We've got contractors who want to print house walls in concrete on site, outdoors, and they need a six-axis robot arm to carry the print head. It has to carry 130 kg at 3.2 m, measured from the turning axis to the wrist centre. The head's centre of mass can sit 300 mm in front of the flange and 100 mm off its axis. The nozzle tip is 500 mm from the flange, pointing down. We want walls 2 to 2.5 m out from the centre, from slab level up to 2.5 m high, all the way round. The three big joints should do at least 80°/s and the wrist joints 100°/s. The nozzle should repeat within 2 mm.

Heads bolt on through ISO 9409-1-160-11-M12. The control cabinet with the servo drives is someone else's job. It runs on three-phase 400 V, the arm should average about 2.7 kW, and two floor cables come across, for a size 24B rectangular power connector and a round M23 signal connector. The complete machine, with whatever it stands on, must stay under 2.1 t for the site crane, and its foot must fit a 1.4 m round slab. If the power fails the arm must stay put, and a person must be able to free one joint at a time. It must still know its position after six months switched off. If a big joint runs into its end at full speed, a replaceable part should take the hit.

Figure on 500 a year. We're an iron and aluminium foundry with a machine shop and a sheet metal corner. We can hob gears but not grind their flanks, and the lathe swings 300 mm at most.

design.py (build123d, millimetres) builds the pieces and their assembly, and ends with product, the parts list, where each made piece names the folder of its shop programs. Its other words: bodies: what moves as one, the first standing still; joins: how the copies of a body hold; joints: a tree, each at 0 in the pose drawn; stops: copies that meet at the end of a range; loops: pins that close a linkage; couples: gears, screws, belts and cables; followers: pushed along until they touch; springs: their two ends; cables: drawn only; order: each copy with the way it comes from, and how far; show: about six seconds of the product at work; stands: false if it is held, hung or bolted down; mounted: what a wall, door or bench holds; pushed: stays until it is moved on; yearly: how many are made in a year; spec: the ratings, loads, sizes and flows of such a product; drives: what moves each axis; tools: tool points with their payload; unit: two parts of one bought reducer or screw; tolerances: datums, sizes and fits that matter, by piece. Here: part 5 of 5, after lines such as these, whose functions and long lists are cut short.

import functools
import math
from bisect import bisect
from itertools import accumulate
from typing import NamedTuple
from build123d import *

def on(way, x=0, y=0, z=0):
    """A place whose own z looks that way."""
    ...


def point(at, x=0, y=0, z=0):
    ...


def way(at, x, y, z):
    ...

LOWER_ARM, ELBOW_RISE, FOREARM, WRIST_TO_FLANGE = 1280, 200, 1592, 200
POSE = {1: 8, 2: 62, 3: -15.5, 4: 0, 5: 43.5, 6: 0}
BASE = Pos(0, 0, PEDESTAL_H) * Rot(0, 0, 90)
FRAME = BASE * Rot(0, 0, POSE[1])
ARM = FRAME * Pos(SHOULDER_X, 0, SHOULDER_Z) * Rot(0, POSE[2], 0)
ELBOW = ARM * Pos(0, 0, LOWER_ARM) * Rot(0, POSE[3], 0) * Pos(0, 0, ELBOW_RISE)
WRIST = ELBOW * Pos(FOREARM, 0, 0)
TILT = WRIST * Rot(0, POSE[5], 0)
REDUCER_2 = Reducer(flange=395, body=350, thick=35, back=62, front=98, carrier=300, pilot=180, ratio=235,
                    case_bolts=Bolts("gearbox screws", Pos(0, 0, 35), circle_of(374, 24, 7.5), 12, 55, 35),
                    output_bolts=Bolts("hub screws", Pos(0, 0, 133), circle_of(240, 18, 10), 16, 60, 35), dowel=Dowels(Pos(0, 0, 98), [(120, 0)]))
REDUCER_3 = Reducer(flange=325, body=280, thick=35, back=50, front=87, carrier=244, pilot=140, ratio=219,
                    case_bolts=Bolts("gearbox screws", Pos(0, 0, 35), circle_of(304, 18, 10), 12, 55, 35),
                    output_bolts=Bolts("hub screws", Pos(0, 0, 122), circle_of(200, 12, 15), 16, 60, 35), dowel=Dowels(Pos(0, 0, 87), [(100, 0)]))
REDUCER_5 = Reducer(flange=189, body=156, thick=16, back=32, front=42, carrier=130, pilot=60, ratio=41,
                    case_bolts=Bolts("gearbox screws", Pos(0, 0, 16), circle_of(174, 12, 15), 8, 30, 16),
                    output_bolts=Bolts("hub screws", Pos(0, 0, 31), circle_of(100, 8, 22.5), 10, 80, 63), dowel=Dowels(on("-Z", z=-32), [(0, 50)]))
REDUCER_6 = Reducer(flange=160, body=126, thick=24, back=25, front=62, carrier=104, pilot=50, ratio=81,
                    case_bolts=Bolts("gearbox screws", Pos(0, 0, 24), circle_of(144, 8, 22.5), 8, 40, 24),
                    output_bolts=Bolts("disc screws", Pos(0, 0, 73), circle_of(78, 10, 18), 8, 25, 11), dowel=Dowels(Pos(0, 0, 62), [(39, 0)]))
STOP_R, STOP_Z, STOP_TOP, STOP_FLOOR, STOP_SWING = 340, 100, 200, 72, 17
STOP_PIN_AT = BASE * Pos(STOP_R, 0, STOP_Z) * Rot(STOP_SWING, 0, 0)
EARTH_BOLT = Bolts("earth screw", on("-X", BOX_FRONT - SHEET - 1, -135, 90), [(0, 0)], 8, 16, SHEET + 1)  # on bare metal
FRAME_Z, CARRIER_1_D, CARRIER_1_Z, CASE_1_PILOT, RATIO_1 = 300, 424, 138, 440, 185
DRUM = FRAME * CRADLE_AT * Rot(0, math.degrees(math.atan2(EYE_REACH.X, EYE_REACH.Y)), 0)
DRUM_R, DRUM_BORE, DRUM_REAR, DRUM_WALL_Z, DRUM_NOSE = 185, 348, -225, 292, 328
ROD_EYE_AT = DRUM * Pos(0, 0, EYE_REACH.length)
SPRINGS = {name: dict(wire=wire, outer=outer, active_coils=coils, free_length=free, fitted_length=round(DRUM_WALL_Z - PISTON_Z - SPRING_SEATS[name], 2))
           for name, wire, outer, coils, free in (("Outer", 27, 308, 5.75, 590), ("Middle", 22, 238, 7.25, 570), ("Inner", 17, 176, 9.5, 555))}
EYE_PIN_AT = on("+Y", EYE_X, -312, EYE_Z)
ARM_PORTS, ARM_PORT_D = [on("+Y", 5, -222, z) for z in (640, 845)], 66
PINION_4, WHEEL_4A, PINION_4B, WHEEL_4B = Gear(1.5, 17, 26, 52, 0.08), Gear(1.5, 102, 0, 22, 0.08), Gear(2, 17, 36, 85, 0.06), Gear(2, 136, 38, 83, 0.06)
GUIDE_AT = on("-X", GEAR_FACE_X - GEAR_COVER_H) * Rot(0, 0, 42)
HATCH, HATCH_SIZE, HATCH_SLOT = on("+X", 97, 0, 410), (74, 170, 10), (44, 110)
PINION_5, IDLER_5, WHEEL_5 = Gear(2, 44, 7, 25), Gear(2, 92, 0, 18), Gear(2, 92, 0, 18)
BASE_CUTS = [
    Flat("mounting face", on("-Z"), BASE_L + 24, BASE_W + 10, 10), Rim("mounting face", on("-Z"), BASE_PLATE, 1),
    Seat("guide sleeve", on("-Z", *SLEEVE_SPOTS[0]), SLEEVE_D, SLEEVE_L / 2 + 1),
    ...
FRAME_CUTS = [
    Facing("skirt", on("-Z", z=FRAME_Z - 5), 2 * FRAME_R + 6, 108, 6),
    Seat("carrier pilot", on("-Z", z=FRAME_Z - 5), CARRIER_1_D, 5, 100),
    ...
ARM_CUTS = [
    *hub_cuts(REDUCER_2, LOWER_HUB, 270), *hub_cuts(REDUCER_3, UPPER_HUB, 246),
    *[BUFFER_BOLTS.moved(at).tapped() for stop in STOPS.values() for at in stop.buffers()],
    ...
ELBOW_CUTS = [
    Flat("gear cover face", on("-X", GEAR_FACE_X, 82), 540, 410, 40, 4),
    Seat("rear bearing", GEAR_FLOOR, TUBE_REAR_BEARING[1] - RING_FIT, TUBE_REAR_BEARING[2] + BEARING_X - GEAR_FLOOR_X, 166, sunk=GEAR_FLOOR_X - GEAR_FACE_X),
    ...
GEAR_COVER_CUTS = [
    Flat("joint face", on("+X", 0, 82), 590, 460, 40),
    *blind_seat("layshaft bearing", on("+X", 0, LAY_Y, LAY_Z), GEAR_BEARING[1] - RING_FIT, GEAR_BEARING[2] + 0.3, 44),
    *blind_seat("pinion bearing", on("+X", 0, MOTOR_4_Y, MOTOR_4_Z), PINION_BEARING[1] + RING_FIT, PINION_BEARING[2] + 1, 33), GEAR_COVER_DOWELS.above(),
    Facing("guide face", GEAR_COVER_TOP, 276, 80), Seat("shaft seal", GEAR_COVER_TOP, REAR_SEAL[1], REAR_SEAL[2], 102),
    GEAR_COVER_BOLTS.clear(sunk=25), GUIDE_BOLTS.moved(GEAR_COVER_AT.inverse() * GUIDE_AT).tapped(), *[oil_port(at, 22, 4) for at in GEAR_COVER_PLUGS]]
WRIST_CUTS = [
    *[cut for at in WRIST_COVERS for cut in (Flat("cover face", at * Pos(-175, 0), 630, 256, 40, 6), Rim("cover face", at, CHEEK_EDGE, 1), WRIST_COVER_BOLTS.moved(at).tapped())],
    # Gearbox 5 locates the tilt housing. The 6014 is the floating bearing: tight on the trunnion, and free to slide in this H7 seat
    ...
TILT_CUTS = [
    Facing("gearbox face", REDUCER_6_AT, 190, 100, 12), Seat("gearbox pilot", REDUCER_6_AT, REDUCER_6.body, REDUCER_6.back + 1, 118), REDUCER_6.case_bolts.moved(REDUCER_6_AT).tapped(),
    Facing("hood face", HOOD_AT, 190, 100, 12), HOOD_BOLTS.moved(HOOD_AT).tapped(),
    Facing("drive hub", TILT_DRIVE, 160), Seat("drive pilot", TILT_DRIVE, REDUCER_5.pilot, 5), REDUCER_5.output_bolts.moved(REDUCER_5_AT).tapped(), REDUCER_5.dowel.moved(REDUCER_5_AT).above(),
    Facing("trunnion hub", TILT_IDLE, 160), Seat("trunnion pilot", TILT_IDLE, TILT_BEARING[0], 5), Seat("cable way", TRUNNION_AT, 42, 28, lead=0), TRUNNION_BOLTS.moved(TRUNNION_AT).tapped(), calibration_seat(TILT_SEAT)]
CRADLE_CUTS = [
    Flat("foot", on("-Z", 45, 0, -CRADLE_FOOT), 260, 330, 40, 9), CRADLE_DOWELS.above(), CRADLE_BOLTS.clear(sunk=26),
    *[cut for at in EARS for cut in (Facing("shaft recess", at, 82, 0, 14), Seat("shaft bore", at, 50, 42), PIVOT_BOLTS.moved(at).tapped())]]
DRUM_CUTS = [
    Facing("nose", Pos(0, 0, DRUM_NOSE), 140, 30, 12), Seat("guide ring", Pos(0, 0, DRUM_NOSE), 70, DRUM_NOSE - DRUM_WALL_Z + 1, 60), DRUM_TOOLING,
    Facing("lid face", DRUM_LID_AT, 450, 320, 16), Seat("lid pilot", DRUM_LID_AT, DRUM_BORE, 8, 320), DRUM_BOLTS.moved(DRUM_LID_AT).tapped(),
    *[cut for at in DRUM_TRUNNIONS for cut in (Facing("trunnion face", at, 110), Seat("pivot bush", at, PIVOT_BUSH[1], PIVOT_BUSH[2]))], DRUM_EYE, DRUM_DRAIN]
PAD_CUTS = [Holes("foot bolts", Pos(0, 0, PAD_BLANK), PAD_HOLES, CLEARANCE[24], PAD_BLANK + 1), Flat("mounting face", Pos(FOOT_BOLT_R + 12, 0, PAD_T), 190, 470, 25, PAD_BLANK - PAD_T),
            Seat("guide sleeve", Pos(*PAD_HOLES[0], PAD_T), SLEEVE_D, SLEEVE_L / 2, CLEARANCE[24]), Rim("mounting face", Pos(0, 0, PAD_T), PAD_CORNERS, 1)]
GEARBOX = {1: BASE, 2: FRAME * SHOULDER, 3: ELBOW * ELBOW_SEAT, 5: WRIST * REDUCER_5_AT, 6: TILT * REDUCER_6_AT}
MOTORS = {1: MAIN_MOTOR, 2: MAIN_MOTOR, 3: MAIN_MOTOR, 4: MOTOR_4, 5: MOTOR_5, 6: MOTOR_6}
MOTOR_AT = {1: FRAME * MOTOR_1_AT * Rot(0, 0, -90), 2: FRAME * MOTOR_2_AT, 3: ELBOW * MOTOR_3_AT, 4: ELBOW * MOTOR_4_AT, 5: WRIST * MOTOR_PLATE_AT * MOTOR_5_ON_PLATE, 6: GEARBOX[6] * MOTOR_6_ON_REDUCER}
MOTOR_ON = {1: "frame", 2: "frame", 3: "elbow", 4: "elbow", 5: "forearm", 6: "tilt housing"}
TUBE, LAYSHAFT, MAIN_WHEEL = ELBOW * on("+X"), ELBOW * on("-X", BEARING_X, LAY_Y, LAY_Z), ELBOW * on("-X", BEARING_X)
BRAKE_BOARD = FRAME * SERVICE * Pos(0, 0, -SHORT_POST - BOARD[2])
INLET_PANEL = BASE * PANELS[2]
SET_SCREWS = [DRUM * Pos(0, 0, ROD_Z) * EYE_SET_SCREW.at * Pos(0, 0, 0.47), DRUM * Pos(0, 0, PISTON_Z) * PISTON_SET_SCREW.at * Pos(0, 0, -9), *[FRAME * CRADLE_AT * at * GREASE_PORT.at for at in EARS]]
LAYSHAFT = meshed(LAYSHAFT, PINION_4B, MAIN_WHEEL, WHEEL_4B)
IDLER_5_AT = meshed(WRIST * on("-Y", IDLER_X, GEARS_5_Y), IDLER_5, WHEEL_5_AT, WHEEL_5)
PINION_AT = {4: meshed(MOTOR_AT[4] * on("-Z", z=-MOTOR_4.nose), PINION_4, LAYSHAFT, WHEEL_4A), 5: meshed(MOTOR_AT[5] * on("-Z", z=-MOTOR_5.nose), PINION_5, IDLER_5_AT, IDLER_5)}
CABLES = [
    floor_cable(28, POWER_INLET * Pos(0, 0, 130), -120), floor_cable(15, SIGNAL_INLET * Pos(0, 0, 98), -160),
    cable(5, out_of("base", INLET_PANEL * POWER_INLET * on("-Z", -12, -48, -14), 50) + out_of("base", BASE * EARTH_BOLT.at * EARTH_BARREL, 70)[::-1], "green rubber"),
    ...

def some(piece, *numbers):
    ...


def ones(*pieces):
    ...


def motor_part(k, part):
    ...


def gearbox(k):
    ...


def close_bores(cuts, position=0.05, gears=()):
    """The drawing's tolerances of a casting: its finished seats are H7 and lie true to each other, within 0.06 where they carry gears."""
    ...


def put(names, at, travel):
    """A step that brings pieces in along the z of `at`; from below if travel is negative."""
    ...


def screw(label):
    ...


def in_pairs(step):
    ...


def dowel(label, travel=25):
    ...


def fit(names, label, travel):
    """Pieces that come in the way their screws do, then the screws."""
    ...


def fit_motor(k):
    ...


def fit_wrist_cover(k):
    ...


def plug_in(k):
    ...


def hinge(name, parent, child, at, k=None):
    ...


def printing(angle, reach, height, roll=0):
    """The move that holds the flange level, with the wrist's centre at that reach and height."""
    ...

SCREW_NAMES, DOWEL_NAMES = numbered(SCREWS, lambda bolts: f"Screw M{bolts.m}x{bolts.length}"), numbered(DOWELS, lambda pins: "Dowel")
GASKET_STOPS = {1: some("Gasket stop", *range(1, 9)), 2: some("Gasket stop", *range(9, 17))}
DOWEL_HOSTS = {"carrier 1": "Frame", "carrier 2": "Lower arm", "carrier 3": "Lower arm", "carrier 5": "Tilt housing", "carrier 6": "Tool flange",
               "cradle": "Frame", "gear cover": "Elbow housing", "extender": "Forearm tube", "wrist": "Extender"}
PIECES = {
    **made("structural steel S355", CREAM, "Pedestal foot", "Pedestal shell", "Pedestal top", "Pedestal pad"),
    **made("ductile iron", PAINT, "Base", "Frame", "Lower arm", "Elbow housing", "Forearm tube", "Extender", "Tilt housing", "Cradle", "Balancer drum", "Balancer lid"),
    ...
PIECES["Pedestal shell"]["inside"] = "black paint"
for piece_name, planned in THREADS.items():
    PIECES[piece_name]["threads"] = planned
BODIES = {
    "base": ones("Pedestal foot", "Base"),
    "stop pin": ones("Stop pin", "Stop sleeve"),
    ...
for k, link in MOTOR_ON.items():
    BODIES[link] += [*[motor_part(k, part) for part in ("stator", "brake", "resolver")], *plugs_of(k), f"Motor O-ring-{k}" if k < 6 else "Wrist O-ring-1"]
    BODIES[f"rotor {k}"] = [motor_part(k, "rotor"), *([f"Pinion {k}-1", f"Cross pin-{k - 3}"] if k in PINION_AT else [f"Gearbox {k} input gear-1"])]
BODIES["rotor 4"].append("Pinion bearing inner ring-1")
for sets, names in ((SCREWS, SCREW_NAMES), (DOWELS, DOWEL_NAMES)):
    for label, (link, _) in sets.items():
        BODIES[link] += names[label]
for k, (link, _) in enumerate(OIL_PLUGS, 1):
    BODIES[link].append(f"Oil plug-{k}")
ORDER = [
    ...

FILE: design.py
    put("@foot", BASE, 100), *in_pairs(put(some("Foot washer", *range(1, 9)), BASE, 160)), *in_pairs(put(some("Foot bolt", *range(1, 9)), BASE, 145)), put("Base lifting eye-1", BASE, 40),
    *fit("@connector housing", "connector housing", 40), put("Earth lug-1", BASE * EARTH_BOLT.at, 20), *fit("Earth washer-1", "earth", 20), put(some("Panel gasket", 1, 2, 3), INLET_PANEL, 20),
    *fit("Blank panel-1", "panel 1", 20), *fit("Blank panel-2", "panel 2", 20), *fit("@connector panel", "panel 3", 30), put("Signal plug-1", INLET_PANEL, 20),
    put("Lid gasket-1", BASE, 20), *fit("Connector lid-1", "lid", 20),
    *fit(gearbox(2), "case 2", 160), *fit_motor(1), *fit_motor(2), put("Service gasket-1", BRAKE_BOARD, 20), *fit("@service cover", "service cover", 100),
    put("Button guard-1", BRAKE_BOARD, 20), *fit(some("Limiter sleeve", 7, 8), "button guard", 10), *fit("Cable clamp-1", "clamp 1", 20),
    *fit("Cradle-1", "cradle", 40), *fit("@lower arm", "carrier 2", 60),
    put("@upper arm", GEARBOX[3], -60), screw("carrier 3"), dowel("extender"), put("Extender-1", TUBE, 30), *in_pairs(screw("extender")), dowel("wrist"), put("@wrist", TUBE, 30), *in_pairs(screw("wrist")),
    plug_in(5), *fit("@connectors", "twin clamp", 50), *fit_wrist_cover(1),
    put("@balancer", DRUM * on("-X"), 400), *fit("Pivot shaft-1", "pivot 1", 80), *fit("Pivot shaft-2", "pivot 2", 80), *[put(f"Set screw-{k}", SET_SCREWS[k - 1], 15) for k in (3, 4)],
    put("Eye pin-1", ARM * EYE_PIN_AT, -200), put("Eye washer-1", ARM * EYE_PIN_AT, 36), put("Eye nut-1", ARM * EYE_PIN_AT, 30),
    *fit("@hub cover 1", "hub cover 1", 30), *fit("@hub cover 2", "hub cover 2", 30), put(some("Port cap", 1, 2), ARM * ARM_PORTS[0], 20),
    *fit("Cable clamp-2", "clamp 2", 20), *fit("Cable clamp-3", "clamp 3", 20), *[plug_in(k) for k in (1, 2, 3, 4)],
    put("Hatch cover-1", TUBE * HATCH, 20), *fit(some("Limiter sleeve", 5, 6), "hatch", 10),
    put("Cable guide-1", ELBOW * GUIDE_AT, 30), *fit(some("Limiter sleeve", 1, 2, 3, 4), "cable guide", 10), put("Guide eye-1", ELBOW * GUIDE_AT, 20), put("Guide cap-1", ELBOW * GUIDE_AT, 20)]

product = {
    "name": "Six-axis industrial robot arm for 3D printing, 130 kg at 3.2 m, on a pedestal",
    "yearly": 500,
    "pieces": PIECES,
    "bodies": BODIES,
    "joins": [
        # MAG fillet welds
        ["Pedestal foot-1", "Pedestal shell-1", "weld"], ["Pedestal shell-1", "Pedestal top-1", "weld"], *[["Pedestal top-1", pad, "weld"] for pad in some("Pedestal pad", 1, 2, 3, 4)],
        ["Connector floor-1", "Connector housing-1", "weld"], ["Connector rim-1", "Connector housing-1", "weld"], ["Connector rim-1", "Connector floor-1", "weld"],
        *[[nut, "Pedestal top-1", "weld"] for nut in some("Foot nut", *range(1, 9))],
        ["Power connector-1", "Twin clamp-1", "clamp"], ["Resolver connector-1", "Twin clamp-1", "clamp"],
        # Elastic adhesive
        ["Brake keypad-1", "Service cover-1", "glue"], ["Guide eye-1", "Cable guide-1", "glue"], ["Cable wall-1", "Frame-1", "glue"], ["Deck sealant-1", "Cable sleeve-1", "glue"],
        ["Inlet seal-1", "Connector floor-1", "glue"], ["Rating plate-1", "Connector housing-1", "glue"], ["Stop sleeve-1", "Stop pin-1", "glue"],
        *[[f"Damper-{k}", head, "glue"] for k, head in enumerate(SCREW_NAMES["dampers 5"], 1)],
        # Retaining compound; on the motors a cross pin or a flat carries the torque
        ["Cable sleeve-1", "Frame-1", "glue"], *[[f"Pinion {k}-1" if k in PINION_AT else f"Gearbox {k} input gear-1", motor_part(k, "rotor"), "glue"] for k in MOTORS],
        *[[a, b, "press"] for a, b in [
            *[(nut, "Connector housing-1") for nut in some("Clinch nut M6", *range(1, 13))], *[(nut, "Connector panel-1") for nut in some("Clinch nut M4", *range(1, 9))],
            ones("Stop pivot", "Base"), ones("Needle bearing", "Frame"), ones("Earth stud", "Connector panel"), *[(post, "Service cover-1") for post in some("Short post", *range(1, 7))],
            ones("Guide ring", "Balancer drum"), ones("Rod wiper", "Guide ring"), ones("Piston bush", "Piston"), ones("Eye bearing outer ring", "Rod eye"),
            *[(bush, "Balancer drum-1") for bush in some("Pivot bush", 1, 2)], *[(cap, "Lower arm-1") for cap in some("Port cap", 1, 2)], ones("Guide cap", "Guide eye"),
            ones("Front bearing outer ring", "Elbow housing"), ones("Rear bearing outer ring", "Elbow housing"), ones("Front bearing inner ring", "Forearm tube"), ones("Rear bearing inner ring", "Forearm tube"),
            ones("Front shaft seal", "Elbow housing"), ones("Rear shaft seal", "Gear cover"), ones("Tilt bearing inner ring", "Trunnion"),
            *zip(some("Layshaft bearing outer ring", 1, 2), ones("Elbow housing", "Gear cover")), *[(inner, "Layshaft-1") for inner in some("Layshaft bearing inner ring", 1, 2)],
            ones("Pinion bearing inner ring", "Pinion 4"), ones("Gear bearing outer ring", "Idler 5"), ones("Gear bearing inner ring", "Idler axle"), ones("Main wheel 4", "Forearm tube"),
            ones("First wheel 4", "Layshaft"), *[(f"Cross pin-{k - 3}", motor_part(k, "rotor")) for k in (4, 5)],
            *[(stop, f"Wrist gasket-{k}") for k, stops in GASKET_STOPS.items() for stop in stops],
            *[(pin, f"{host}-1") for label, host in DOWEL_HOSTS.items() for pin in DOWEL_NAMES[label]]]]],
    "joints": [
        hinge("axis 1", "base", "frame", FRAME * Pos(0, 0, 230), 1),
        hinge("axis 2", "frame", "lower arm", ARM * on("+Y"), 2),
        hinge("axis 3", "lower arm", "elbow", GEARBOX[3] * on("-Z"), 3),
        hinge("axis 4", "elbow", "forearm", TUBE, 4),
        hinge("axis 5", "forearm", "tilt housing", WRIST * on("+Y"), 5),
        hinge("axis 6", "tilt housing", "tool flange", GEARBOX[6], 6),
        *[hinge(f"rotor {k}", link, f"rotor {k}", MOTOR_AT[k] * Pos(0, 0, 60)) for k, link in MOTOR_ON.items()],
        hinge("layshaft", "elbow", "layshaft", LAYSHAFT * on("-Z", z=44)),
        hinge("idler 5", "forearm", "idler 5", IDLER_5_AT * on("-Z", z=10)),
        hinge("input 5", "forearm", "input 5", GEARBOX[5] * on("-Z", z=20)),
        hinge("balancer swing", "frame", "balancer", DRUM * on("+Y")),
        {"name": "balancer stroke", "type": "slide", "on": "balancer", "moves": "balancer rod", "at": point(DRUM, 0, 0, DRUM_WALL_Z), "axis": way(DRUM, 0, 0, 1)},
        # Toward either end of axis 1 the frame's lug swings the pin over, and is stopped by it at 181 degrees
        {**hinge("stop pin", "base", "stop pin", STOP_PIN_AT * on("-X")), "range": [0, 2 * STOP_SWING]}],
    "stops": [{"joint": "stop pin", "at": end, "between": ["Stop sleeve-1", "Base-1"]} for end in (0, 2 * STOP_SWING)],
    "followers": [{"joint": "stop pin", "between": ["Stop pin-1", "Frame-1"], "pushed": True}],
    "loops": [{"between": ["balancer rod", "lower arm"], "at": point(ROD_EYE_AT), "axis": way(ARM, 0, 1, 0)}],
    "couples": [
        *[{"follows": f"rotor {k}", "drive": f"axis {k}", "ratio": ratio, "between": ones(f"Gearbox {k} input gear", f"Gearbox {k} carrier"), "unit": True}
          for k, ratio in ((1, RATIO_1), (2, REDUCER_2.ratio), (3, -REDUCER_3.ratio), (6, -REDUCER_6.ratio))],
        {"follows": "layshaft", "drive": "axis 4", "ratio": -WHEEL_4B.teeth / PINION_4B.teeth, "between": ones("Layshaft", "Main wheel 4")},
        {"follows": "rotor 4", "drive": "layshaft", "ratio": -WHEEL_4A.teeth / PINION_4.teeth, "between": ones("Pinion 4", "First wheel 4")},
        {"follows": "input 5", "drive": "axis 5", "ratio": REDUCER_5.ratio, "between": ones("Gearbox 5 input gear", "Gearbox 5 carrier"), "unit": True},
        {"follows": "idler 5", "drive": "input 5", "ratio": -WHEEL_5.teeth / IDLER_5.teeth, "between": ones("Idler 5", "Wheel 5")},
        {"follows": "rotor 5", "drive": "idler 5", "ratio": -IDLER_5.teeth / PINION_5.teeth, "between": ones("Pinion 5", "Idler 5")}],
    "springs": [{"copy": f"{name} spring-1", "from": ["balancer rod", point(DRUM, 0, 0, DRUM_WALL_Z - spring["fitted_length"])], "to": ["balancer", point(DRUM, 0, 0, DRUM_WALL_Z)]}
                for name, spring in SPRINGS.items()],
    # Each is the motor's torque through its gearing at 83 to 90%, or the reducer's rating if that is less. Axis 2 has the balancer's help as well.
    "drives": [{"joint": f"axis {k}", "by": [motor_part(k, "stator"), motor_part(k, "rotor")], "rated": rated, "peak": peak, "speed": speed, "brake": True}
               for k, rated, peak, speed in ((1, 4900, 9000, 110), (2, 6600, 14000, 90), (3, 4900, 9000, 90), (4, 850, 1700, 170), (5, 780, 1600, 120), (6, 340, 750, 235))],
    "tools": [{"on": "Tool flange-1", "at": point(TILT, WRIST_TO_FLANGE), "payload_kg": 130}],
    "tolerances": {
        "Base": close_bores(BASE_CUTS, 0.1), "Frame": close_bores(FRAME_CUTS, 0.12), "Lower arm": close_bores(ARM_CUTS, 0.2),
        "Elbow housing": close_bores(ELBOW_CUTS, 0.08, ["layshaft bearing"]), "Gear cover": close_bores(GEAR_COVER_CUTS),
        "Wrist fork": close_bores(WRIST_CUTS, 0.1), "Tilt housing": close_bores(TILT_CUTS), "Cradle": close_bores(CRADLE_CUTS), "Balancer drum": close_bores(DRUM_CUTS, 0.1), "Pedestal pad": close_bores(PAD_CUTS, 0.1),
        # These dowel holes are blind: each pair is reamed from the two sides of one jig plate, not at assembly
        "together": [["Frame", "Cradle"], ["Elbow housing", "Gear cover"], ["Forearm tube", "Extender"], ["Extender", "Wrist fork"]]},
    "cables": CABLES,
    "order": ORDER,
    "show": [
        {"move": printing(-40, 2500, -300), "seconds": 1.2},
        {"move": printing(40, 2500, -300), "seconds": 1.5, "steady": True},
        {"move": printing(40, 1900, -300), "seconds": 0.6, "steady": True},
        {"move": printing(-40, 1900, -300), "seconds": 1.3, "steady": True},
        {"move": printing(-40, 2500, -260), "seconds": 0.6, "steady": True},
        {"move": {**printing(8, 1700, 2000, roll=90), "axis 6": 180}, "seconds": 1.6},
        {"move": {f"axis {k}": 0 for k in POSE}, "seconds": 1.4}],
    "stands": False,
    "mounted": ["Pedestal foot-1"],
    "spec": {"grams": 1825000, "volts": 400, "watts": 2700, "use": "outdoor"},
}
